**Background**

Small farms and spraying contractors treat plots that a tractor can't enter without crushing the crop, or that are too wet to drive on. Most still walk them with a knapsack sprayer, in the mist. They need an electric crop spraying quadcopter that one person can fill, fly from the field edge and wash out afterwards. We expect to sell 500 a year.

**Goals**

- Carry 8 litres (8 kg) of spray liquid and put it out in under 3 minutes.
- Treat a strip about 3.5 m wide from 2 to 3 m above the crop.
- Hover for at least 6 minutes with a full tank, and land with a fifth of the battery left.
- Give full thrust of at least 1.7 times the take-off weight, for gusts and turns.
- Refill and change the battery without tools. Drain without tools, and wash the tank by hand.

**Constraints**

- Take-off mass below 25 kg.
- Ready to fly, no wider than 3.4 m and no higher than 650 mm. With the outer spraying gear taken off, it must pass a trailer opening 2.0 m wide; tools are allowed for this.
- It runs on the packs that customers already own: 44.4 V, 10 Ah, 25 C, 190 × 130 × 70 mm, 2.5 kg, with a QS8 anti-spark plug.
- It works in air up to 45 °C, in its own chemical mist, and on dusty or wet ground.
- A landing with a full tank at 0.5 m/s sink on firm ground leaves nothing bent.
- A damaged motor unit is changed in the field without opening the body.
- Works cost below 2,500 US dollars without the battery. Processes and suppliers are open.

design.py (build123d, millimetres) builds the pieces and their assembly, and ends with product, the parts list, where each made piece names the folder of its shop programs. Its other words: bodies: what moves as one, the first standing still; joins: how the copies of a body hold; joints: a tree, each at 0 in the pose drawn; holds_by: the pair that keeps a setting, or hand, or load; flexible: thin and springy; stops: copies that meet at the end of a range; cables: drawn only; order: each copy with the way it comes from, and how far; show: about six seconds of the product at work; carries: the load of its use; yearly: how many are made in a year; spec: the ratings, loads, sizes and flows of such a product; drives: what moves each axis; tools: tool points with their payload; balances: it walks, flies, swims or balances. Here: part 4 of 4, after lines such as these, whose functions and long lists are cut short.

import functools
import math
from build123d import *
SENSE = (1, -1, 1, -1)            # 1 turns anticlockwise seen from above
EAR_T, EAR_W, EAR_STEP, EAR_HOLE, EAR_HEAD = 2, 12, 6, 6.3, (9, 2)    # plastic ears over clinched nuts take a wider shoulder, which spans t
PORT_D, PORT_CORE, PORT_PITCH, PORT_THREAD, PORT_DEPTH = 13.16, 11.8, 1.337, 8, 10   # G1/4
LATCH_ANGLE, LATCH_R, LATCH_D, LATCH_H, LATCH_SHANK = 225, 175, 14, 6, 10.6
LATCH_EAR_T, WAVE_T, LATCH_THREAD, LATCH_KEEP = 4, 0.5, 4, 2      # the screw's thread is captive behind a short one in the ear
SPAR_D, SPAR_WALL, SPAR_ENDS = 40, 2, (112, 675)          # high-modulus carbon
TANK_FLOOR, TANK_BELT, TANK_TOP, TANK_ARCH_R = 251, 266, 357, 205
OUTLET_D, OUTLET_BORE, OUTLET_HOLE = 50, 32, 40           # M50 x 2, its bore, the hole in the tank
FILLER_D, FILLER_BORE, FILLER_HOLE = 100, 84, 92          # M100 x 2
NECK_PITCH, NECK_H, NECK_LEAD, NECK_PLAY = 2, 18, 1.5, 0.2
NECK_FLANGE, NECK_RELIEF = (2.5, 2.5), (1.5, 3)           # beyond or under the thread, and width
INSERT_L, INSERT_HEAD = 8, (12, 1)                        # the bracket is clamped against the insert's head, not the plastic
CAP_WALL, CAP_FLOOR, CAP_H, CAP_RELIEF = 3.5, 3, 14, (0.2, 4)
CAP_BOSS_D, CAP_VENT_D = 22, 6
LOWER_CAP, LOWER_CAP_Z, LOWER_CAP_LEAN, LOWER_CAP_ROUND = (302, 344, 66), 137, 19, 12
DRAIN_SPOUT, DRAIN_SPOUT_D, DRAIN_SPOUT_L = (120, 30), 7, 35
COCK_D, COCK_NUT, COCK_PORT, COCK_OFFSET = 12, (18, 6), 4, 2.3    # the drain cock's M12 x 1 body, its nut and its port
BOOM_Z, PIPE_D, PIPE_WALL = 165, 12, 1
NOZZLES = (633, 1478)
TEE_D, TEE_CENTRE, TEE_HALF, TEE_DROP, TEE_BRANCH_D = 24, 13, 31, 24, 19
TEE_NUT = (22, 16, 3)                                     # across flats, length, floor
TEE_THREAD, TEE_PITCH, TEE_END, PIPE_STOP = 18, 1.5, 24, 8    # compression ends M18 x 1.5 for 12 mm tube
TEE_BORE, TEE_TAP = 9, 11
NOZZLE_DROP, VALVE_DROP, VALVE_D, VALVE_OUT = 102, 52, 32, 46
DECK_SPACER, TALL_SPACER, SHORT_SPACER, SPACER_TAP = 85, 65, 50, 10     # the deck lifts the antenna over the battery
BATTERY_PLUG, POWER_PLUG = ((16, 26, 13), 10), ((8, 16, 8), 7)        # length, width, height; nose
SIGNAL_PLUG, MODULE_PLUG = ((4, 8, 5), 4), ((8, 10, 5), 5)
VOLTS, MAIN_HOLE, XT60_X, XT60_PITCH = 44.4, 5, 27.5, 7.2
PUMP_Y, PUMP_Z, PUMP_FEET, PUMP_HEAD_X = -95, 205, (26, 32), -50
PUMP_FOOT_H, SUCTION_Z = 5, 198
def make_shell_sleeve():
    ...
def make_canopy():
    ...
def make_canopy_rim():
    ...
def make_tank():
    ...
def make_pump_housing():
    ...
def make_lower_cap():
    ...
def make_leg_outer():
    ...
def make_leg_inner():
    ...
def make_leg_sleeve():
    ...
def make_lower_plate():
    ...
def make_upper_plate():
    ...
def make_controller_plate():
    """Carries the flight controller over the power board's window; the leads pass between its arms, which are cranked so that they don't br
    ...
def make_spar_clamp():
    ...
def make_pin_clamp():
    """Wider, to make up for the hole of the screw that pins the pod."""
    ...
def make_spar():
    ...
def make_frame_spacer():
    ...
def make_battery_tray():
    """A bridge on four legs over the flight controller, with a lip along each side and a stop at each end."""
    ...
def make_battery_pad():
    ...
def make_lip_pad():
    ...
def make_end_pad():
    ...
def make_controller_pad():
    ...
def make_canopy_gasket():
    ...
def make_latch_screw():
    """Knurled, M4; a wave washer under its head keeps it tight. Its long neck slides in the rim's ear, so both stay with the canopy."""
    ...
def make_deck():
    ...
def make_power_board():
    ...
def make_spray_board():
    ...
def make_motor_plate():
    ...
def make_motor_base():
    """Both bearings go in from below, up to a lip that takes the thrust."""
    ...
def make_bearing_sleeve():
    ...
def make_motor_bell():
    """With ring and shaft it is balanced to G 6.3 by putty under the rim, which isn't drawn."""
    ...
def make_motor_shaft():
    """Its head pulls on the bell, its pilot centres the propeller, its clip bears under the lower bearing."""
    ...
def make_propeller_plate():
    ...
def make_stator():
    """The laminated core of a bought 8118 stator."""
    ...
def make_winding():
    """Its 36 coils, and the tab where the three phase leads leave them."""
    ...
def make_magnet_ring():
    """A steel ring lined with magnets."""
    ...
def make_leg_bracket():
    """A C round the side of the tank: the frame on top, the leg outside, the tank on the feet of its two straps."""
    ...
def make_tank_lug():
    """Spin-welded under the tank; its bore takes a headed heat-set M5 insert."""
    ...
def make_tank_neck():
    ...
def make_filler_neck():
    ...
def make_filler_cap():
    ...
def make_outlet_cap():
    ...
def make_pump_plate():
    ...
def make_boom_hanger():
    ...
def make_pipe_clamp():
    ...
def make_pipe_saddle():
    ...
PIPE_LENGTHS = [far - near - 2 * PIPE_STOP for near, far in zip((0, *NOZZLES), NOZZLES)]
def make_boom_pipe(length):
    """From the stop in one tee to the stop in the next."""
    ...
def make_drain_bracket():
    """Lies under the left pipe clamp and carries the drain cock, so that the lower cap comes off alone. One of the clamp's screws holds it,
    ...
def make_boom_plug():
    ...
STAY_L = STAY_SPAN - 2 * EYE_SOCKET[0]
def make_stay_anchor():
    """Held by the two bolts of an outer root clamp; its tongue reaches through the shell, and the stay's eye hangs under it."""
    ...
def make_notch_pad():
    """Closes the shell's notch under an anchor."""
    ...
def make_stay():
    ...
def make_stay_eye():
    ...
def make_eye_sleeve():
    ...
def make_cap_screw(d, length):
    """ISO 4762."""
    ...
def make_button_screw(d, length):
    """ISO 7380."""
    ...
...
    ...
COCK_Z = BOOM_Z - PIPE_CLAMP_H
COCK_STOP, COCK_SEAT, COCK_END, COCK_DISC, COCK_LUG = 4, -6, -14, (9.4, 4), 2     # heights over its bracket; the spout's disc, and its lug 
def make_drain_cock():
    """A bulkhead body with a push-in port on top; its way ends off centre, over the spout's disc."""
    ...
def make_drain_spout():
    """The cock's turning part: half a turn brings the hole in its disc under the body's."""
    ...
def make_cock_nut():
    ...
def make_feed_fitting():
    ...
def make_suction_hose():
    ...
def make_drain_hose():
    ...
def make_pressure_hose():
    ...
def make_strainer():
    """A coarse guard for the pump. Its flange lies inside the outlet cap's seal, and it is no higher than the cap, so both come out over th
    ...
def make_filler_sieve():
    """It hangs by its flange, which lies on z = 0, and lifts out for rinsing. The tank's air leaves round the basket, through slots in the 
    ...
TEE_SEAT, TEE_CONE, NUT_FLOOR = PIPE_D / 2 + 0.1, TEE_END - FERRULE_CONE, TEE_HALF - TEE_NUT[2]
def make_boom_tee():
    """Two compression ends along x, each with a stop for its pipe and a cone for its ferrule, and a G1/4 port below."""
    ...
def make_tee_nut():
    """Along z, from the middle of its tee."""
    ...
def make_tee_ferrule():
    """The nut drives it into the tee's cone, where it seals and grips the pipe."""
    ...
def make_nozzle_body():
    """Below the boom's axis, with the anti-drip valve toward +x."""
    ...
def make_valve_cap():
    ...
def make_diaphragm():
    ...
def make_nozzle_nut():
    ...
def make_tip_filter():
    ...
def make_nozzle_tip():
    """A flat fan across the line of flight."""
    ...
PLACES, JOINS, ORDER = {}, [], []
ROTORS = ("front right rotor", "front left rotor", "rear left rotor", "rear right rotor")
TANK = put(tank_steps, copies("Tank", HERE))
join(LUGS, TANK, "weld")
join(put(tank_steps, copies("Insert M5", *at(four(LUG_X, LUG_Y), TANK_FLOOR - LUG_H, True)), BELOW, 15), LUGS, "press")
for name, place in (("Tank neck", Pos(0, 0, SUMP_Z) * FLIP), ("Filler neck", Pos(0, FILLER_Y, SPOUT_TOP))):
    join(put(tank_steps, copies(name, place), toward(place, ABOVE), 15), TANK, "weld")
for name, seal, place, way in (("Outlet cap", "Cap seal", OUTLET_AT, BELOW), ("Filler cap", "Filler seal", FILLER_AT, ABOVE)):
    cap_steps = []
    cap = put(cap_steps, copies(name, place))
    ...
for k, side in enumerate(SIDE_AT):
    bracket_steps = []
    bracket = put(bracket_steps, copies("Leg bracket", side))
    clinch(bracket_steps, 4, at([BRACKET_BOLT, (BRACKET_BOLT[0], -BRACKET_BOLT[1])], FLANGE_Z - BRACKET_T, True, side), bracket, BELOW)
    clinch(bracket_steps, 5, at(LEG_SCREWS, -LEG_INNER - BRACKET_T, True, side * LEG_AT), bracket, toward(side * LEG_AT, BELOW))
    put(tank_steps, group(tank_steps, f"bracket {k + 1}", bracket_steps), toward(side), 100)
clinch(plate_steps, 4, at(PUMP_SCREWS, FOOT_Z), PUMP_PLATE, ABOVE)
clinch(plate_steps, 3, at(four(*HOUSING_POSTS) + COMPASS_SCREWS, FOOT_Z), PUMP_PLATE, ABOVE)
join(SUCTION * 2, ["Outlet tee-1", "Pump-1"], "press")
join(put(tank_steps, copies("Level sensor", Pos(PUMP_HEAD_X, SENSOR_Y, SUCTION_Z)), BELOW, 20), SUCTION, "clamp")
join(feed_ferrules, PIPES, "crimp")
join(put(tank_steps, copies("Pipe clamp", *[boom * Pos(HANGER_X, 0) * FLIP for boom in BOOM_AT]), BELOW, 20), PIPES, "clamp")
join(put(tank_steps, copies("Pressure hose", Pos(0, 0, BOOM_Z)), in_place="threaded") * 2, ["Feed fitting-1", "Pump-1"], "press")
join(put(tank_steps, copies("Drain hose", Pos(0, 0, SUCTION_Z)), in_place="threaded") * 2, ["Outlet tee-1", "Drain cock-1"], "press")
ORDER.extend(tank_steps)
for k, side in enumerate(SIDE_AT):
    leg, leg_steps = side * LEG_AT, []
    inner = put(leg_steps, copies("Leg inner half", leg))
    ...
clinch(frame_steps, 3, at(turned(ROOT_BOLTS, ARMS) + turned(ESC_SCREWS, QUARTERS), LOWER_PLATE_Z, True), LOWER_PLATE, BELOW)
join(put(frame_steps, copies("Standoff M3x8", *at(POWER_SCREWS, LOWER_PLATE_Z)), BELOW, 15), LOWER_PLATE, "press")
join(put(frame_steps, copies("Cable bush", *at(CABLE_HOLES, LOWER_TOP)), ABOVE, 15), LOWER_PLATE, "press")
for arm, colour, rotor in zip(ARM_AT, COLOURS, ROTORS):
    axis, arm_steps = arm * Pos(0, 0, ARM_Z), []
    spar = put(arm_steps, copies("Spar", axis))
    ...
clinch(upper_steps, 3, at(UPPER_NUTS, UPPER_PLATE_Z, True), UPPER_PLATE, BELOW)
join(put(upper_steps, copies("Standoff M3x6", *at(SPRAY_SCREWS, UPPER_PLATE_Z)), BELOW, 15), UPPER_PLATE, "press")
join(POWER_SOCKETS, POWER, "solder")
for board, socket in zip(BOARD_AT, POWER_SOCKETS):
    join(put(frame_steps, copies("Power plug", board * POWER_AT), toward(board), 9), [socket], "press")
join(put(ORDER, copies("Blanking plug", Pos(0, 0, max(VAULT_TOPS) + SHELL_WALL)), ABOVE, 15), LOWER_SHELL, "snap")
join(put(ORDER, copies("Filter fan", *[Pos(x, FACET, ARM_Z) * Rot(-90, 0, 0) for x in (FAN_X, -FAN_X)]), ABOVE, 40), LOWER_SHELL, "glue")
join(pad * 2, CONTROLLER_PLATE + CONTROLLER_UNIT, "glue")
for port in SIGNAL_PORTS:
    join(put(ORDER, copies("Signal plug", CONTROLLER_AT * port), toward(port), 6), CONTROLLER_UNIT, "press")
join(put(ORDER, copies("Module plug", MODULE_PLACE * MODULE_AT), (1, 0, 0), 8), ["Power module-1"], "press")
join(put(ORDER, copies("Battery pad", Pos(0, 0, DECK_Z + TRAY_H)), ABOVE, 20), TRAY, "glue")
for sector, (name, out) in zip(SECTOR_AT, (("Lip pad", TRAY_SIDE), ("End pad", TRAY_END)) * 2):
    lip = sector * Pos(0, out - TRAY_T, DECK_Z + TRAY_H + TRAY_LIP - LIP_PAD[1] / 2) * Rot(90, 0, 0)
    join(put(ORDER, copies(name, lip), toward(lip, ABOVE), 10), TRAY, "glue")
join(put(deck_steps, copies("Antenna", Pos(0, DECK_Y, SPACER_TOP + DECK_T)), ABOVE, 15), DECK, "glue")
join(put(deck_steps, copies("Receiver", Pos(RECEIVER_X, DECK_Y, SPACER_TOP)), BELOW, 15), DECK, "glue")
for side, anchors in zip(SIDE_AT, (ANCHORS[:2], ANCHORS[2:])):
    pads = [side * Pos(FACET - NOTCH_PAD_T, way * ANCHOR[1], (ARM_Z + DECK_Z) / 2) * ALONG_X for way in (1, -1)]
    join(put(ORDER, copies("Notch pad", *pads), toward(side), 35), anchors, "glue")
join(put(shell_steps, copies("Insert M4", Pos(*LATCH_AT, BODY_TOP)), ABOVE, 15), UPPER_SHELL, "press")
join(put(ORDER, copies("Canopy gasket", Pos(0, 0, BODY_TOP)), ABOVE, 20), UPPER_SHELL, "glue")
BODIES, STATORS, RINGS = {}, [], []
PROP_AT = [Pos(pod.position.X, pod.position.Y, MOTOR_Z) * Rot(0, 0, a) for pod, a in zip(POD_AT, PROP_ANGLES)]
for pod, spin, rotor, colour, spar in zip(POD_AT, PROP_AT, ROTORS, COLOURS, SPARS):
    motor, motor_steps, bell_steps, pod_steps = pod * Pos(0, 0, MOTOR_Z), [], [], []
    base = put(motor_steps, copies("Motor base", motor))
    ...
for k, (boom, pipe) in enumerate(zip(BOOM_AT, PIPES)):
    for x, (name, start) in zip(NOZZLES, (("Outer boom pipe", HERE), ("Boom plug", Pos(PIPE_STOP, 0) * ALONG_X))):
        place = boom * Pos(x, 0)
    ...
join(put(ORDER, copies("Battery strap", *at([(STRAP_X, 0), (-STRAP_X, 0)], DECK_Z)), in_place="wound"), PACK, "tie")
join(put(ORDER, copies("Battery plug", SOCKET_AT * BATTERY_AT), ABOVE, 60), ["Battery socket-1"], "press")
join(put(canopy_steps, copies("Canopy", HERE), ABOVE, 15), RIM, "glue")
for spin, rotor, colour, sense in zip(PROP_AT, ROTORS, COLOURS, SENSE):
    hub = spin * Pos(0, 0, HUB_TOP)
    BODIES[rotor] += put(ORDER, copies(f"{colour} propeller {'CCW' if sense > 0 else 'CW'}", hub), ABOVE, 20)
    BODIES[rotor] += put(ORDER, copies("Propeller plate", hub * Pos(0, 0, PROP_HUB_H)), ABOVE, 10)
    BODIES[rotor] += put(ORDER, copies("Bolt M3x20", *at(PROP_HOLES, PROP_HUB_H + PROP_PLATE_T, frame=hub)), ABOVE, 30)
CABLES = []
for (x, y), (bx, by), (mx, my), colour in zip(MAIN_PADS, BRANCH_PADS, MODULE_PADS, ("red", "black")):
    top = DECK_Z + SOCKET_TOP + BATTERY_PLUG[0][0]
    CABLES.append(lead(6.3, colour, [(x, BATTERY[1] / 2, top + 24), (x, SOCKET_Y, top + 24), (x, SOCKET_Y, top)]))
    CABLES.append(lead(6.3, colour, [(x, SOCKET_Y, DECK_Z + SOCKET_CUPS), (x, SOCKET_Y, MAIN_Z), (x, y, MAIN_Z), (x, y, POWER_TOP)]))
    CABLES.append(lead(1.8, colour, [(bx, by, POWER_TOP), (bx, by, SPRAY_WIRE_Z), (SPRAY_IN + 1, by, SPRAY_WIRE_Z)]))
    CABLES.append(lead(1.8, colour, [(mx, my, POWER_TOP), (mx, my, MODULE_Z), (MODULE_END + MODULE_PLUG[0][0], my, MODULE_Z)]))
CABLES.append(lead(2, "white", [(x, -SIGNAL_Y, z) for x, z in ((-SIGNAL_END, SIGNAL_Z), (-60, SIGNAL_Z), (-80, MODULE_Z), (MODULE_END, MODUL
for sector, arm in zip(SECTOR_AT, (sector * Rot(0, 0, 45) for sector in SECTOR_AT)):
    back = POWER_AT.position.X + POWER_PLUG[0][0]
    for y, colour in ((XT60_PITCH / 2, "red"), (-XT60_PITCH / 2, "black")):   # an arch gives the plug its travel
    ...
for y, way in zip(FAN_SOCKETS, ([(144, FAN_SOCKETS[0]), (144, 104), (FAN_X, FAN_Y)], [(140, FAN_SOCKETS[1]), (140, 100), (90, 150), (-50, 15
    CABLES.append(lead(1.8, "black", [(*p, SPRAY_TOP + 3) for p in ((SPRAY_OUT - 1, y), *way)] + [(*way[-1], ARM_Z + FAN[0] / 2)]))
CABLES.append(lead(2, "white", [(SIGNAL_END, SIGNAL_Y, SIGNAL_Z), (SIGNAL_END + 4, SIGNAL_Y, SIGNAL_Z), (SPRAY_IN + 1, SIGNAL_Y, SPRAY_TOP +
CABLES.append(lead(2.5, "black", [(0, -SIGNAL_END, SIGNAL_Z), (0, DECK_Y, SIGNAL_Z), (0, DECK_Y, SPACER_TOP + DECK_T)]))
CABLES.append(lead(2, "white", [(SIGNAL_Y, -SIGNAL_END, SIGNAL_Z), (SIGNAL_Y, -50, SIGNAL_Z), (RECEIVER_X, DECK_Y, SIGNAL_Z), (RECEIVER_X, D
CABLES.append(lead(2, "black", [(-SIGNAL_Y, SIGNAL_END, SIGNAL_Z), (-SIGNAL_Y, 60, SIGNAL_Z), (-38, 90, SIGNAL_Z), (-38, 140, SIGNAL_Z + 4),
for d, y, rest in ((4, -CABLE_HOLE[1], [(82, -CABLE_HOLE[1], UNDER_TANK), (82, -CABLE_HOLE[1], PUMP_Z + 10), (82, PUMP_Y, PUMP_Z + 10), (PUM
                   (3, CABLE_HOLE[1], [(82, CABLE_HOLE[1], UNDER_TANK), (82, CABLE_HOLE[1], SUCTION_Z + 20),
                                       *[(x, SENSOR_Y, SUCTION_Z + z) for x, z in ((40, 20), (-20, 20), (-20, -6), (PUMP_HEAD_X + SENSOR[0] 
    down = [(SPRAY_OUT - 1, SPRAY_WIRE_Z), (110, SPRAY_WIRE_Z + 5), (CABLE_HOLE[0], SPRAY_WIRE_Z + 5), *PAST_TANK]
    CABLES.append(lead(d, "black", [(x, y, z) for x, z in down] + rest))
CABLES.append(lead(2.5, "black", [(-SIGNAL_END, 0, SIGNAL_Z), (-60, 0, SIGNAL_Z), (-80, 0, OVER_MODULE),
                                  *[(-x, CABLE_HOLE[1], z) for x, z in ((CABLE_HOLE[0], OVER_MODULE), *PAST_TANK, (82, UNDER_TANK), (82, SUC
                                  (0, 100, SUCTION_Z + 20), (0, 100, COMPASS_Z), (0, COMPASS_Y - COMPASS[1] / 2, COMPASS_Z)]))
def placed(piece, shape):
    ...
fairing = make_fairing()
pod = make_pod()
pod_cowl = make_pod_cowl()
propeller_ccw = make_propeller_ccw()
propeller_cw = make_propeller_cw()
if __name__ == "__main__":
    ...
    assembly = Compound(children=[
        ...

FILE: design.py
        *placed("Shell sleeve", make_shell_sleeve()),  # Shell sleeve
        *placed("Canopy", make_canopy()),  # Canopy
        *placed("Canopy rim", make_canopy_rim()),  # Canopy rim
        *placed("Canopy gasket", make_canopy_gasket()),  # Canopy gasket
        *placed("Latch screw", make_latch_screw()),  # Latch screw
        *placed("Lower plate", make_lower_plate()),  # Lower plate
        *placed("Upper plate", make_upper_plate()),  # Upper plate
        *placed("Controller plate", make_controller_plate()),  # Controller plate
        *placed("Spar clamp", make_spar_clamp()),  # Spar clamp
        *placed("Pin clamp", make_pin_clamp()),  # Pin clamp
        *placed("Spar", make_spar()),  # Spar
        *placed("Frame spacer", make_frame_spacer()),  # Frame spacer
        *placed("Battery tray", make_battery_tray()),  # Battery tray
        *placed("Battery pad", make_battery_pad()),  # Battery pad
        *placed("Lip pad", make_lip_pad()),  # Lip pad
        *placed("End pad", make_end_pad()),  # End pad
        *placed("Controller pad", make_controller_pad()),  # Controller pad
        *placed("Deck", make_deck()),  # Deck
        *placed("Power board", make_power_board()),  # Power board
        *placed("Spray board", make_spray_board()),  # Spray board
        *placed("Red fairing", fairing),  # Red fairing
        *placed("Grey fairing", fairing),  # Grey fairing
        *placed("Red pod", pod),  # Red pod
        *placed("Grey pod", pod),  # Grey pod
        *placed("Red cowl", pod_cowl),  # Red cowl
        *placed("Grey cowl", pod_cowl),  # Grey cowl
        *placed("Motor plate", make_motor_plate()),  # Motor plate
        *placed("Motor base", make_motor_base()),  # Motor base
        *placed("Bearing sleeve", make_bearing_sleeve()),  # Bearing sleeve
        *placed("Motor bell", make_motor_bell()),  # Motor bell
        *placed("Motor shaft", make_motor_shaft()),  # Motor shaft
        *placed("Red propeller CCW", propeller_ccw),  # Red propeller CCW
        *placed("Red propeller CW", propeller_cw),  # Red propeller CW
        *placed("Grey propeller CCW", propeller_ccw),  # Grey propeller CCW
        *placed("Grey propeller CW", propeller_cw),  # Grey propeller CW
        *placed("Propeller plate", make_propeller_plate()),  # Propeller plate
        *placed("Leg bracket", make_leg_bracket()),  # Leg bracket
        *placed("Leg outer half", make_leg_outer()),  # Leg outer half
        *placed("Leg inner half", make_leg_inner()),  # Leg inner half
        *placed("Leg sleeve", make_leg_sleeve()),  # Leg sleeve
        *placed("Tank", make_tank()),  # Tank
        *placed("Tank neck", make_tank_neck()),  # Tank neck
        *placed("Filler neck", make_filler_neck()),  # Filler neck
        *placed("Tank lug", make_tank_lug()),  # Tank lug
        *placed("Filler cap", make_filler_cap()),  # Filler cap
        *placed("Outlet cap", make_outlet_cap()),  # Outlet cap
        *placed("Pump plate", make_pump_plate()),  # Pump plate
        *placed("Pump housing", make_pump_housing()),  # Pump housing
        *placed("Lower cap", make_lower_cap()),  # Lower cap
        *placed("Boom hanger", make_boom_hanger()),  # Boom hanger
        *placed("Pipe clamp", make_pipe_clamp()),  # Pipe clamp
        *placed("Pipe saddle", make_pipe_saddle()),  # Pipe saddle
        *placed("Drain bracket", make_drain_bracket()),  # Drain bracket
        *placed("Boom pipe", make_boom_pipe(PIPE_LENGTHS[0])),  # Boom pipe
        *placed("Outer boom pipe", make_boom_pipe(PIPE_LENGTHS[1])),  # Outer boom pipe
        *placed("Boom tee", make_boom_tee()),  # Boom tee
        *placed("Tee nut", make_tee_nut()),  # Tee nut
        *placed("Tee ferrule", make_tee_ferrule()),  # Tee ferrule
        *placed("Boom plug", make_boom_plug()),  # Boom plug
        *placed("Stay anchor", make_stay_anchor()),  # Stay anchor
        *placed("Notch pad", make_notch_pad()),  # Notch pad
        *placed("Stay", make_stay()),  # Stay
        *placed("Stay eye", make_stay_eye()),  # Stay eye
        *placed("Eye sleeve", make_eye_sleeve()),  # Eye sleeve
        *placed("Stator", make_stator()),  # Stator
        *placed("Stator winding", make_winding()),  # Stator winding
        *placed("Magnet ring", make_magnet_ring()),  # Magnet ring
        *placed("Bearing outer ring", make_outer_ring()),  # Bearing outer ring
        *placed("Bearing inner ring", make_inner_ring()),  # Bearing inner ring
        *placed("Shim", make_shim()),  # Shim
        *placed("Clip", make_clip()),  # Clip
        *placed("Speed controller", make_speed_controller()),  # Speed controller
        *placed("Power socket", make_power_socket()),  # Power socket
        *placed("Power plug", make_plug(*POWER_PLUG)),  # Power plug
        *placed("Motor socket", make_motor_socket()),  # Motor socket
        *placed("Motor plug", make_motor_plug()),  # Motor plug
        *placed("Module plug", make_plug(*MODULE_PLUG)),  # Module plug
        *placed("Signal plug", make_plug(*SIGNAL_PLUG)),  # Signal plug
        *placed("Battery socket", make_battery_socket()),  # Battery socket
        *placed("Battery plug", make_plug(*BATTERY_PLUG)),  # Battery plug
        *placed("Battery", make_battery()),  # Battery
        *placed("Battery strap", make_strap()),  # Battery strap
        *placed("Flight controller", make_flight_controller()),  # Flight controller
        *placed("Power module", make_power_module()),  # Power module
        *placed("Filter fan", make_filter_fan()),  # Filter fan
        *placed("Antenna", make_antenna()),  # Antenna
        *placed("Compass", make_compass()),  # Compass
        *placed("Receiver", make_receiver()),  # Receiver
        *placed("Status lamp", make_lamp()),  # Status lamp
        *placed("Level sensor", make_level_sensor()),  # Level sensor
        *placed("Pump", make_pump()),  # Pump
        *placed("Pump rotor", make_pump_rotor()),  # Pump rotor
        *placed("Pump foot", make_pump_foot()),  # Pump foot
        *placed("Outlet tee", make_outlet_tee()),  # Outlet tee
        *placed("Feed fitting", make_feed_fitting()),  # Feed fitting
        *placed("Suction hose", make_suction_hose()),  # Suction hose
        *placed("Pressure hose", make_pressure_hose()),  # Pressure hose
        *placed("Drain hose", make_drain_hose()),  # Drain hose
        *placed("Vent valve", make_rubber_spout(CAP_VENT_D, CAP_FLOOR, 8)),  # Vent valve
        *placed("Strainer", make_strainer()),  # Strainer
        *placed("Filler sieve", make_filler_sieve()),  # Filler sieve
        *placed("Cap seal", make_cap_seal()),  # Cap seal
        *placed("Filler seal", make_filler_seal()),  # Filler seal
        *placed("Nozzle body", make_nozzle_body()),  # Nozzle body
        *placed("Valve diaphragm", make_diaphragm()),  # Valve diaphragm
        *placed("Valve cap", make_valve_cap()),  # Valve cap
        *placed("Tip filter", make_tip_filter()),  # Tip filter
        *placed("Nozzle tip", make_nozzle_tip()),  # Nozzle tip
        *placed("Nozzle nut", make_nozzle_nut()),  # Nozzle nut
        *placed("Drain cock", make_drain_cock()),  # Drain cock
        *placed("Drain spout", make_drain_spout()),  # Drain spout
        *placed("Cock nut", make_cock_nut()),  # Cock nut
        *placed("Blanking plug", make_blanking_plug()),  # Blanking plug
        *placed("Spar bush", make_spar_bush()),  # Spar bush
        *placed("Grommet", make_grommet()),  # Grommet
        *placed("Cable bush", make_cable_bush()),  # Cable bush
        *placed("Deck spacer", make_hex_spacer(DECK_SPACER)),  # Deck spacer
        *placed("Tall spacer", make_hex_spacer(TALL_SPACER)),  # Tall spacer
        *placed("Short spacer", make_hex_spacer(SHORT_SPACER)),  # Short spacer
        *placed("Clinch nut M3", make_clinch_nut(3)),  # Clinch nut M3
        *placed("Clinch nut M4", make_clinch_nut(4)),  # Clinch nut M4
        *placed("Clinch nut M5", make_clinch_nut(5)),  # Clinch nut M5
        *placed("Standoff M3x6", make_standoff(6)),  # Standoff M3x6
        *placed("Standoff M3x8", make_standoff(8)),  # Standoff M3x8
        *placed("Insert M4", make_insert(4, 8)),  # Insert M4
        *placed("Insert M5", make_headed_insert()),  # Insert M5
        *placed("Screw M3x4", make_button_screw(3, 4)),  # Screw M3x4
        *placed("Screw M3x6", make_button_screw(3, 6)),  # Screw M3x6
        *placed("Screw M4x10", make_button_screw(4, 10)),  # Screw M4x10
        *placed("Screw M4x12", make_button_screw(4, 12)),  # Screw M4x12
        *placed("Screw M4x14", make_button_screw(4, 14)),  # Screw M4x14
        *placed("Screw M4x20", make_button_screw(4, 20)),  # Screw M4x20
        *placed("Screw M5x12", make_button_screw(5, 12)),  # Screw M5x12
        *placed("Screw M5x25", make_button_screw(5, 25)),  # Screw M5x25
        *placed("Pod screw", make_stepped_screw(*POD_SCREW)),  # Pod screw
        *placed("Shell screw", make_stepped_screw(*SHELL_SCREW)),  # Shell screw
        *placed("Housing screw", make_stepped_screw(*HOUSING_SCREW)),  # Housing screw
        *placed("Ear screw", make_stepped_screw(*EAR_SCREW, EAR_STEP, EAR_HEAD)),  # Ear screw
        *placed("Bolt M3x20", make_cap_screw(3, 20)),  # Bolt M3x20
        *placed("Bolt M3x50", make_cap_screw(3, 50)),  # Bolt M3x50
        *placed("Bolt M3x55", make_cap_screw(3, 55)),  # Bolt M3x55
        *placed("Bolt M4x60", make_cap_screw(4, 60)),  # Bolt M4x60
        *placed("Wave washer", make_wave_washer()),  # Wave washer
        *placed("Tapping screw", make_tapping_screw()),  # Tapping screw
        *placed("Lock nut M4", make_lock_nut()),  # Lock nut M4
    ])


def thread(male, d, pitch, z0, z1, x=0, y=0):
    return {"male": male, "d": d, "pitch": pitch, "from": [x, y, z0], "to": [x, y, z1]}


def neck_threads(d):
    return [thread(True, d, NECK_PITCH, NECK_H, NECK_FLANGE[1] + NECK_RELIEF[1])]


def cap_threads(d):
    return [thread(False, d, NECK_PITCH, CAP_H, CAP_RELIEF[1])]


def tee_threads():
    ends = [{"male": True, "d": TEE_THREAD, "pitch": TEE_PITCH, "from": [way * TEE_END, 0, 0], "to": [way * TEE_CENTRE, 0, 0]} for way in (1, -1)]
    return [thread(False, PORT_D, PORT_PITCH, -TEE_DROP, TEE_TAP - TEE_DROP), *ends]


def stepped_threads(shoulder, length):
    return [thread(True, 3, 0.5, -shoulder, -shoulder - length)]


def spacer_threads(length):
    return [thread(True, 3, 0.5, 0, -6), thread(False, 3, 0.5, length, length - SPACER_TAP)]


RED, GREY, RED_PAINT, PALE_PAINT, BLACK = "#e8281e plastic", "#667090 plastic", "#e8281e paint", "#ccd3e2 paint", "black anodised aluminium"
PROPELLER = "carbon propeller 30 x 10.5, balanced, to 5000 rpm"
STATOR = "wound stator 8118, 36 slots, 110 rpm/V, 44.4 V 46 A"
TEE = "compression tee for 12 mm tube with a G1/4 female branch, 10 bar"
PUMP = "diaphragm pump with motor, steel foot and bypass valve, 24 V 40 W, 3.2 l/min at 3 bar, opens at 4 bar"
NOZZLE = "anti-drip nozzle G1/4 with O-ring, filter and flat fan tip 110-02"   # four pass 4 x 0.8 l/min at 3 bar
COCK = "bulkhead drain cock M12 x 1 with twist spout, for 8 mm hose"
RATED_TORQUE, PEAK_TORQUE, ROTOR_RPM, PUMP_RPM = 2.6, 4.0, 4000, 3500   # N m from 0.087 N m/A at 30 A and 46 A; brim full it weighs 22.5 kg, and hover takes 2.1
LIQUID_KG = 8

product = {
    "name": "Crop spraying quadcopter",
    "yearly": 500,
    "pieces": {
        "Upper shell": {"folder": "upper_shell", "material": "ASA", "finish": RED},
        "Lower shell": {"folder": "lower_shell", "material": "ASA", "finish": RED},
        "Shell sleeve": {"folder": "shell_sleeve", "material": "aluminium 6061-T6", "finish": "aluminium"},
        "Canopy": {"folder": "canopy", "material": "PC", "finish": "#bcc6e4 paint"},
        "Canopy rim": {"folder": "canopy_rim", "material": "ASA", "finish": "#30323c plastic"},
        "Canopy gasket": {"folder": "canopy_gasket", "material": "foam", "finish": "black foam"},
        "Latch screw": {"folder": "latch_screw", "material": "stainless steel 303", "finish": "blackened steel", "threads": [thread(True, 4, 0.7, LATCH_THREAD - LATCH_SHANK, -LATCH_SHANK)]},
        "Lower plate": {"folder": "lower_plate", "material": "aluminium 6061-T6", "finish": BLACK},
        "Upper plate": {"folder": "upper_plate", "material": "aluminium 6061-T6", "finish": BLACK},
        "Controller plate": {"folder": "controller_plate", "material": "aluminium 6061-T6", "finish": BLACK},
        "Spar clamp": {"folder": "spar_clamp", "material": "aluminium 6061-T6", "finish": "aluminium"},
        "Pin clamp": {"folder": "pin_clamp", "material": "aluminium 6061-T6", "finish": "aluminium"},
        "Spar": {"bought": f"roll-wrapped high-modulus carbon tube 40 x 36, 170 GPa, {SPAR_ENDS[1] - SPAR_ENDS[0]} long, drilled", "finish": "black plastic", "material": "carbon fibre", "grams": 208},
        "Frame spacer": {"folder": "frame_spacer", "material": "aluminium 6061-T6", "finish": "aluminium"},
        "Battery tray": {"folder": "battery_tray", "material": "aluminium 5052-H32", "finish": "aluminium"},
        "Battery pad": {"folder": "battery_pad", "material": "foam", "finish": "black foam"},
        "Lip pad": {"folder": "lip_pad", "material": "foam", "finish": "black foam"},
        "End pad": {"folder": "end_pad", "material": "foam", "finish": "black foam"},
        "Controller pad": {"folder": "controller_pad", "material": "foam", "finish": "black foam"},
        "Deck": {"folder": "deck", "material": "phenolic laminate", "finish": "black plastic"},
        "Power board": {"folder": "power_board", "material": "FR4", "finish": "green plastic"},
        "Spray board": {"folder": "spray_board", "material": "FR4", "finish": "green plastic"},
        "Red fairing": {"folder": "fairing", "material": "ASA", "finish": RED},
        "Grey fairing": {"folder": "fairing", "material": "ASA", "finish": GREY},
        "Red pod": {"folder": "pod", "material": "ASA", "finish": RED},
        "Grey pod": {"folder": "pod", "material": "ASA", "finish": GREY},
        "Red cowl": {"folder": "pod_cowl", "material": "ASA", "finish": RED},
        "Grey cowl": {"folder": "pod_cowl", "material": "ASA", "finish": GREY},
        "Motor plate": {"folder": "motor_plate", "material": "aluminium 6061-T6", "finish": BLACK},
        "Motor base": {"folder": "motor_base", "material": "aluminium 6061-T6", "finish": BLACK},
        "Bearing sleeve": {"folder": "bearing_sleeve", "material": "aluminium 6061-T6", "finish": "aluminium"},
        "Motor bell": {"folder": "motor_bell", "material": "aluminium 6061-T6", "finish": "aluminium"},
        "Motor shaft": {"folder": "motor_shaft", "material": "stainless steel 303", "finish": "stainless steel"},
        "Red propeller CCW": {"bought": f"{PROPELLER}, anticlockwise, red", "finish": RED_PAINT, "material": "carbon fibre", "grams": 100},
        "Red propeller CW": {"bought": f"{PROPELLER}, clockwise, red", "finish": RED_PAINT, "material": "carbon fibre", "grams": 100},
        "Grey propeller CCW": {"bought": f"{PROPELLER}, anticlockwise, grey", "finish": PALE_PAINT, "material": "carbon fibre", "grams": 100},
        "Grey propeller CW": {"bought": f"{PROPELLER}, clockwise, grey", "finish": PALE_PAINT, "material": "carbon fibre", "grams": 100},
        "Propeller plate": {"folder": "propeller_plate", "material": "aluminium 6061-T6", "finish": "aluminium"},
        "Leg bracket": {"folder": "leg_bracket", "material": "aluminium 6061-T6", "finish": RED_PAINT},
        "Leg outer half": {"folder": "leg_outer", "material": "PA6-GF30", "finish": RED},
        "Leg inner half": {"folder": "leg_inner", "material": "PA6-GF30", "finish": RED},
        "Leg sleeve": {"folder": "leg_sleeve", "material": "aluminium 6061-T6", "finish": BLACK},
        "Tank": {"folder": "tank", "material": "HDPE", "finish": RED},
        "Tank neck": {"folder": "tank_neck", "material": "HDPE", "finish": "white plastic", "threads": neck_threads(OUTLET_D)},
        "Filler neck": {"folder": "filler_neck", "material": "HDPE", "finish": "white plastic", "threads": neck_threads(FILLER_D)},
        "Tank lug": {"folder": "tank_lug", "material": "HDPE", "finish": "white plastic"},
        "Filler cap": {"folder": "filler_cap", "material": "PP", "finish": "black plastic", "threads": cap_threads(FILLER_D)},
        "Outlet cap": {"folder": "outlet_cap", "material": "acetal (POM)", "finish": "white plastic", "threads": cap_threads(OUTLET_D)},
        "Pump plate": {"folder": "pump_plate", "material": "aluminium 6061-T6", "finish": BLACK},
        "Pump housing": {"folder": "pump_housing", "material": "PP", "finish": RED},
        "Lower cap": {"folder": "lower_cap", "material": "PP", "finish": RED},
        "Boom hanger": {"folder": "boom_hanger", "material": "aluminium 6061-T6", "finish": BLACK},
        "Pipe clamp": {"folder": "pipe_clamp", "material": "aluminium 6061-T6", "finish": "aluminium"},
        "Pipe saddle": {"folder": "pipe_saddle", "material": "aluminium 6061-T6", "finish": "aluminium"},
        "Drain bracket": {"folder": "drain_bracket", "material": "aluminium 6061-T6", "finish": BLACK},
        "Boom pipe": {"bought": f"roll-wrapped carbon tube 12 x 10, {PIPE_LENGTHS[0]} long", "finish": "black plastic", "material": "carbon fibre", "grams": 33},
        "Outer boom pipe": {"bought": f"roll-wrapped carbon tube 12 x 10, {PIPE_LENGTHS[1]} long", "finish": "black plastic", "material": "carbon fibre", "grams": 44},
        "Boom tee": {"bought": TEE, "finish": "black plastic", "material": "PP-GF30", "grams": 15, "threads": tee_threads()},
        "Tee nut": {"bought": TEE, "finish": "aluminium", "material": "aluminium", "grams": 8, "threads": [thread(False, TEE_THREAD, TEE_PITCH, TEE_HALF - TEE_NUT[1], NUT_FLOOR)]},
        "Tee ferrule": {"bought": TEE, "finish": "white plastic", "material": "acetal (POM)", "grams": 0.5},
        "Boom plug": {"folder": "boom_plug", "material": "acetal (POM)", "finish": "black plastic"},
        "Stay anchor": {"folder": "stay_anchor", "material": "aluminium 6061-T6", "finish": BLACK},
        "Notch pad": {"folder": "notch_pad", "material": "foam", "finish": "black foam"},
        "Stay": {"bought": f"pultruded carbon tube 8 x 6, {STAY_L:.0f} long", "finish": "black plastic", "material": "carbon fibre", "grams": 42},
        "Stay eye": {"folder": "stay_eye", "material": "PA6-GF30", "finish": "black plastic"},
        "Eye sleeve": {"folder": "eye_sleeve", "material": "stainless steel 303", "finish": "stainless steel"},
        "Stator": {"bought": STATOR, "finish": "steel", "material": "steel", "grams": 150},
        "Stator winding": {"bought": STATOR, "finish": "copper", "material": "copper", "grams": 91},
        "Magnet ring": {"bought": "outrunner rotor ring 91 mm with 42 magnets 18 long", "finish": "nickel", "material": "steel", "grams": 138},
        "Bearing outer ring": {"bought": "BEARING 6900"},
        "Bearing inner ring": {"bought": "BEARING 6900"},
        "Shim": {"bought": "shim ring DIN 988 10 x 16 x 0.3", "finish": "stainless steel", "material": "stainless steel 304", "grams": 0.3},
        "Clip": {"bought": "DIN6799 8"},
        "Speed controller": {"bought": "brushless speed controller 12S 60 A with heat spreader and flying leads", "finish": "blue paint", "material": "aluminium", "grams": 70},
        "Power socket": {"bought": "XT60 board socket 60 A", "finish": "yellow plastic", "material": "PA6", "grams": 4},
        "Power plug": {"bought": "XT60 plug 60 A", "finish": "yellow plastic", "material": "PA6", "grams": 4},
        "Motor socket": {"bought": "three-pole in-line socket with 3.5 mm contacts, 60 A peak, 30 A continuous, sealed", "finish": "black plastic", "material": "PA6", "grams": 7},
        "Motor plug": {"bought": "three-pole in-line plug with 3.5 mm contacts, 60 A peak, 30 A continuous, sealed", "finish": "black plastic", "material": "PA6", "grams": 7},
        "Module plug": {"bought": "XT30 plug 15 A", "finish": "yellow plastic", "material": "PA6", "grams": 1},
        "Signal plug": {"bought": "keyed signal plug, 1.25 mm pitch", "finish": "white plastic", "material": "PA6", "grams": 0.3},
        "Battery socket": {"bought": "anti-spark panel socket QS8, 110 A, 300 A peak", "finish": "orange plastic", "material": "PA6", "grams": 25},
        "Battery plug": {"bought": "anti-spark plug QS8, 110 A, 300 A peak", "finish": "orange plastic", "material": "PA6", "grams": 20},
        "Battery": {"bought": "lithium polymer battery 12S 44.4 V 10 Ah 25 C with protection board, 200 A fuse and thermistor", "finish": "dark grey plastic", "material": "plastic", "grams": 2500},
        "Battery strap": {"bought": "hook-and-loop strap 20 mm", "finish": "black fabric", "material": "fabric", "grams": 7, "flexible": True},
        "Flight controller": {"bought": "flight controller 5 V 2 W with gyroscopes, accelerometers, barometer and low-battery landing", "finish": "light grey plastic", "material": "ABS", "grams": 45},
        "Power module": {"bought": "potted power module, 20 to 100 V in, 5 V 3 A out, with battery voltage sensing", "finish": "black plastic", "material": "ABS", "grams": 28},
        "Filter fan": {"bought": "filter fan 50 mm, 24 V 2.4 W, IP55", "finish": RED, "material": "PBT-GF30", "grams": 35},
        "Antenna": {"bought": "satellite antenna module, 5 V", "finish": "white plastic", "material": "ABS", "grams": 30},
        "Compass": {"bought": "potted three-axis compass, 5 V, IP67", "finish": "black plastic", "material": "ABS", "grams": 10},
        "Receiver": {"bought": "radio receiver 2.4 GHz, 5 V", "finish": "black plastic", "material": "ABS", "grams": 10},
        "Status lamp": {"bought": "three-colour LED status lamp 5 V 0.5 W", "finish": "light grey plastic", "material": "PC", "grams": 15},
        "Level sensor": {"bought": "clip-on capacitive liquid sensor 5 V for 8 mm hose", "finish": "black plastic", "material": "ABS", "grams": 6},
        "Pump": {"bought": PUMP, "finish": "black plastic", "material": "PP", "grams": 230},
        "Pump rotor": {"bought": PUMP, "finish": "copper", "material": "steel", "grams": 110},
        "Pump foot": {"bought": "rubber damping foot 12 x 5 with steel sleeve", "finish": "black rubber", "material": "rubber EPDM", "grams": 0.6},
        "Outlet tee": {"bought": "push-in swivel tee G1/4 with O-ring, for 8 mm hose", "finish": "blue plastic", "material": "acetal (POM)", "grams": 11, "threads": [thread(True, PORT_D, PORT_PITCH, 0, PORT_THREAD)]},
        "Feed fitting": {"bought": "push-in straight fitting G1/4 with O-ring, for 8 mm hose", "finish": "blue plastic", "material": "acetal (POM)", "grams": 6, "threads": [thread(True, PORT_D, PORT_PITCH, 0, PORT_THREAD)]},
        "Suction hose": {"bought": "polyurethane hose 8 x 6, 100 long", "finish": "clear", "material": "TPU", "grams": 3, "flexible": True},
        "Pressure hose": {"bought": "polyurethane hose 8 x 6, 95 long", "finish": "clear", "material": "TPU", "grams": 3, "flexible": True},
        "Drain hose": {"bought": "polyurethane hose 8 x 6, 145 long", "finish": "clear", "material": "TPU", "grams": 4, "flexible": True},
        "Vent valve": {"bought": "snap-in duckbill vent 6 mm: lets air in at 2 mbar, and no liquid out", "finish": "black rubber", "material": "rubber FKM", "grams": 0.4},
        "Strainer": {"bought": "tank strainer 28 mm, 16 mesh", "finish": "white plastic", "material": "PP", "grams": 4},
        "Filler sieve": {"bought": "filler sieve 76 x 60 with a vented flange of 88, 50 mesh", "finish": "white plastic", "material": "PP", "grams": 14},
        "Cap seal": {"bought": "flat seal 49 x 35 x 2.5", "finish": "black rubber", "material": "rubber FKM", "grams": 4},
        "Filler seal": {"bought": "closed-cell polyethylene foam seal 99 x 90 x 3", "finish": "white foam", "material": "foam", "grams": 1},
        "Nozzle body": {"bought": NOZZLE, "finish": "black plastic", "material": "PP", "grams": 18, "threads": [thread(True, PORT_D, PORT_PITCH, -TEE_DROP, PORT_THREAD - TEE_DROP)]},
        "Valve diaphragm": {"bought": NOZZLE, "finish": "black rubber", "material": "rubber FKM", "grams": 1},
        "Valve cap": {"bought": NOZZLE, "finish": "black plastic", "material": "PP", "grams": 9},
        "Tip filter": {"bought": NOZZLE, "finish": "stainless steel", "material": "stainless steel 316", "grams": 1},
        "Nozzle tip": {"bought": NOZZLE, "finish": "dark grey plastic", "material": "acetal (POM)", "grams": 2},
        "Nozzle nut": {"bought": NOZZLE, "finish": "black plastic", "material": "PP", "grams": 4},
        "Drain cock": {"bought": COCK, "finish": "black plastic", "material": "acetal (POM)", "grams": 5, "threads": [thread(True, COCK_D, 1, 0, COCK_END)]},
        "Drain spout": {"bought": COCK, "finish": "black plastic", "material": "acetal (POM)", "grams": 2},
        "Cock nut": {"bought": "bulkhead nut M12 x 1", "finish": "black plastic", "material": "acetal (POM)", "grams": 1.5, "threads": [thread(False, COCK_D, 1, 0, COCK_NUT[1])]},
        "Blanking plug": {"bought": "snap-in blanking plug 12 mm", "finish": "black rubber", "material": "rubber EPDM", "grams": 0.4},
        "Spar bush": {"bought": "rubber edge bush for a 36 mm bore", "finish": "black rubber", "material": "rubber EPDM", "grams": 2},
        "Grommet": {"bought": "rubber grommet 8 mm for 1.5 mm", "finish": "black rubber", "material": "rubber EPDM", "grams": 0.4},
        "Cable bush": {"bought": "rubber cable bush 8 x 8.5", "finish": "black rubber", "material": "rubber EPDM", "grams": 0.6},
        "Deck spacer": {"bought": "hexagon spacer M3 x 85, male and female", "finish": "aluminium", "material": "aluminium", "grams": 6, "threads": spacer_threads(DECK_SPACER)},
        "Tall spacer": {"bought": "hexagon spacer M3 x 65, male and female", "finish": "aluminium", "material": "aluminium", "grams": 5, "threads": spacer_threads(TALL_SPACER)},
        "Short spacer": {"bought": "hexagon spacer M3 x 50, male and female", "finish": "aluminium", "material": "aluminium", "grams": 4, "threads": spacer_threads(SHORT_SPACER)},
        "Clinch nut M3": {"bought": "CLINCH M3", "finish": "stainless steel", "material": "stainless steel 304"},
        "Clinch nut M4": {"bought": "CLINCH M4", "finish": "stainless steel", "material": "stainless steel 304"},
        "Clinch nut M5": {"bought": "CLINCH M5", "finish": "stainless steel", "material": "stainless steel 304"},
        "Standoff M3x6": {"bought": "STANDOFF M3x6", "finish": "stainless steel", "material": "stainless steel 304"},
        "Standoff M3x8": {"bought": "STANDOFF M3x8", "finish": "stainless steel", "material": "stainless steel 304"},
        "Insert M4": {"bought": "INSERT M4x8"},
        "Insert M5": {"bought": "headed heat-set insert M5 x 8 for a hole of 8, head 12 x 1", "finish": "brass", "material": "brass", "grams": 3, "threads": [thread(False, 5, 0.8, INSERT_HEAD[1], -INSERT_L)]},
        "Screw M3x4": {"bought": "ISO7380 M3x4", "finish": "stainless steel", "material": "stainless steel 304"},
        "Screw M3x6": {"bought": "ISO7380 M3x6", "finish": "stainless steel", "material": "stainless steel 304"},
        "Screw M4x10": {"bought": "ISO7380 M4x10", "finish": "stainless steel", "material": "stainless steel 304"},
        "Screw M4x12": {"bought": "ISO7380 M4x12", "finish": "stainless steel", "material": "stainless steel 304"},
        "Screw M4x14": {"bought": "ISO7380 M4x14", "finish": "stainless steel", "material": "stainless steel 304"},
        "Screw M4x20": {"bought": "ISO7380 M4x20", "finish": "stainless steel", "material": "stainless steel 304"},
        "Screw M5x12": {"bought": "ISO7380 M5x12", "finish": "stainless steel", "material": "stainless steel 304"},
        "Screw M5x25": {"bought": "ISO7380 M5x25", "finish": "stainless steel", "material": "stainless steel 304"},
        "Pod screw": {"bought": "stepped screw M3 x 4, shoulder 4.4 x 1.6", "finish": "stainless steel", "material": "stainless steel 304", "grams": 0.8, "threads": stepped_threads(*POD_SCREW)},
        "Shell screw": {"bought": "stepped screw M3 x 8, shoulder 4.4 x 2", "finish": "stainless steel", "material": "stainless steel 304", "grams": 1.1, "threads": stepped_threads(*SHELL_SCREW)},
        "Housing screw": {"bought": "stepped screw M3 x 8, shoulder 4.4 x 3.5", "finish": "stainless steel", "material": "stainless steel 304", "grams": 1.3, "threads": stepped_threads(*HOUSING_SCREW)},
        "Ear screw": {"bought": "stepped screw M3 x 5, shoulder 6 x 2", "finish": "stainless steel", "material": "stainless steel 304", "grams": 1.7, "threads": stepped_threads(*EAR_SCREW)},
        "Bolt M3x20": {"bought": "ISO4762 M3x20", "finish": "stainless steel", "material": "stainless steel 304"},
        "Bolt M3x50": {"bought": "ISO4762 M3x50", "finish": "stainless steel", "material": "stainless steel 304"},
        "Bolt M3x55": {"bought": "ISO4762 M3x55", "finish": "stainless steel", "material": "stainless steel 304"},
        "Bolt M4x60": {"bought": "ISO4762 M4x60", "finish": "stainless steel", "material": "stainless steel 304"},
        "Wave washer": {"bought": "DIN137 M4", "finish": "stainless steel", "material": "stainless steel 304"},
        "Tapping screw": {"bought": "TAPPING 2.9x9.5", "finish": "stainless steel", "material": "stainless steel 304"},
        "Lock nut M4": {"bought": "ISO10511 M4", "finish": "stainless steel", "material": "stainless steel 304"},
    },
    "bodies": {"airframe": TANK, **BODIES, "pump shaft": ["Pump rotor-1"], "drain spout": ["Drain spout-1"]},
    # Every screw into metal, but for the latch screw and those with lock nuts, is locked: by a dry patch where it passes through plastic, elsewhere by medium thread locker; neither has a join here
    # Tightening, metal on metal: M3 1 N m, M4 2.2 N m, M5 3 N m. The M4 screws of the pipe clamps 0.8 N m, stepped screws and those of the boards 0.5 N m, tapping screws 0.25 N m
    # The tees' nuts go on by hand and half a turn more
    "joins": JOINS,
    "joints": [*({"name": rotor, "type": "hinge", "on": "airframe", "moves": rotor, "at": list(spin.position), "axis": [0, 0, sense]} for rotor, spin, sense in zip(ROTORS, PROP_AT, SENSE)),
               {"name": "pump", "type": "hinge", "on": "airframe", "moves": "pump shaft", "at": [0, PUMP_Y, PUMP_Z], "axis": [1, 0, 0]},
               {"name": "drain", "type": "hinge", "on": "airframe", "moves": "drain spout", "at": [*DRAIN_SPOUT, COCK_Z], "axis": [0, 0, 1], "range": [0, 180], "holds_by": ["Drain cock-1", "Drain spout-1"]}],
    "stops": [{"joint": "drain", "at": angle, "between": ["Drain spout-1", "Drain cock-1"]} for angle in (0, 180)],
    "drives": [*({"joint": rotor, "by": [stator, magnets], "rated": RATED_TORQUE, "peak": PEAK_TORQUE, "speed": 6 * ROTOR_RPM, "brake": False} for rotor, stator, magnets in zip(ROTORS, STATORS, RINGS)),
               {"joint": "pump", "by": ["Pump-1", "Pump rotor-1"], "rated": 0.08, "peak": 0.15, "speed": 6 * PUMP_RPM, "brake": False}],

    "tools": [{"on": "Tank-1", "at": [0, 0, (TANK_FLOOR + TANK_TOP) / 2], "payload_kg": LIQUID_KG}],
    "balances": True,   # it flies
    # Rails: 44.4 V from the battery, 62 A in hover and 184 A at the peak, through the anti-spark plug (the only hard disconnect) and 8 AWG leads to the power board;
    #   5 V 3 A for the flight electronics alone, from the power module, behind the power board's 2 A fuse (20 AWG pair, XT30 plug);
    #   24 V 5 A and 5 V 1 A for spraying and cooling, from two converters on the spray board, behind the power board's 5 A fuse (20 AWG pair).
    # Each rotor: its own 60 A speed controller, fed by an XT60 plug and a 14 AWG pair; its three 14 AWG phase leads (24 A in hover) run to a plug inside the spar; a signal lead from the flight controller.
    #   There are no brakes or encoders: the controllers read back-EMF.
    # Pump: 24 V 1.7 A, 3.1 A at the peak, switched by the spray board's MOSFET, which falls off without a signal; a two-core lead behind the left leg bracket.
    # Level sensor, on the suction hose: 5 V, to an input of the spray board, along the same way.
    # Fans: 24 V 0.1 A each, a two-core lead each from the spray board; they run while the battery is plugged in.
    # Flight controller: 5 V and the battery's voltage by one lead from the power module; it warns at 43.2 V and lands at 42 V.
    #   One lead to the spray board has the pump signal and "tank empty", and no supply. Antenna, compass, receiver and status lamp: 5 V and data, one lead each from it; the compass's runs behind the right leg bracket.
    # Stopping: the transmitter disarms the rotors and stops the pump through the receiver; so does a lost signal.
    "cables": CABLES,
    "order": ORDER,
    "carries": [{"on": TANK, "newtons": round(9.81 * LIQUID_KG)}],
    "show": [{"move": {rotor: 180 for rotor in ROTORS}, "seconds": 1.5},
             {"light": True, "seconds": 0.5},
             {"move": {**{rotor: 2160 for rotor in ROTORS}, "pump": 2160}, "seconds": 4, "steady": True}],
    "spec": {"grams": 12500,
             "volts": VOLTS,
             "flows": [{"of": "water", "bar": 0.01, "in": [0, 0, TANK_FLOOR], "out": [PUMP_HEAD_X, PUMP_Y, PUMP_Z], "bore": 1.5},   # the bore is the width of the ring gap round the strainer
                       {"of": "water", "bar": 0.02, "in": [0, 0, SUCTION_Z], "out": [*DRAIN_SPOUT, LOWER_CAP_Z - DRAIN_SPOUT_L + 2], "open": {"drain": 180}, "shut": {"drain": 0}, "bore": 2},
                       *({"of": "water", "bar": 4, "in": [PUMP_HEAD_X, PUMP_Y, PUMP_Z], "out": [way * x, 0, BOOM_Z - NOZZLE_DROP + 6], "bore": 4} for way in (1, -1) for x in NOZZLES)]},
}
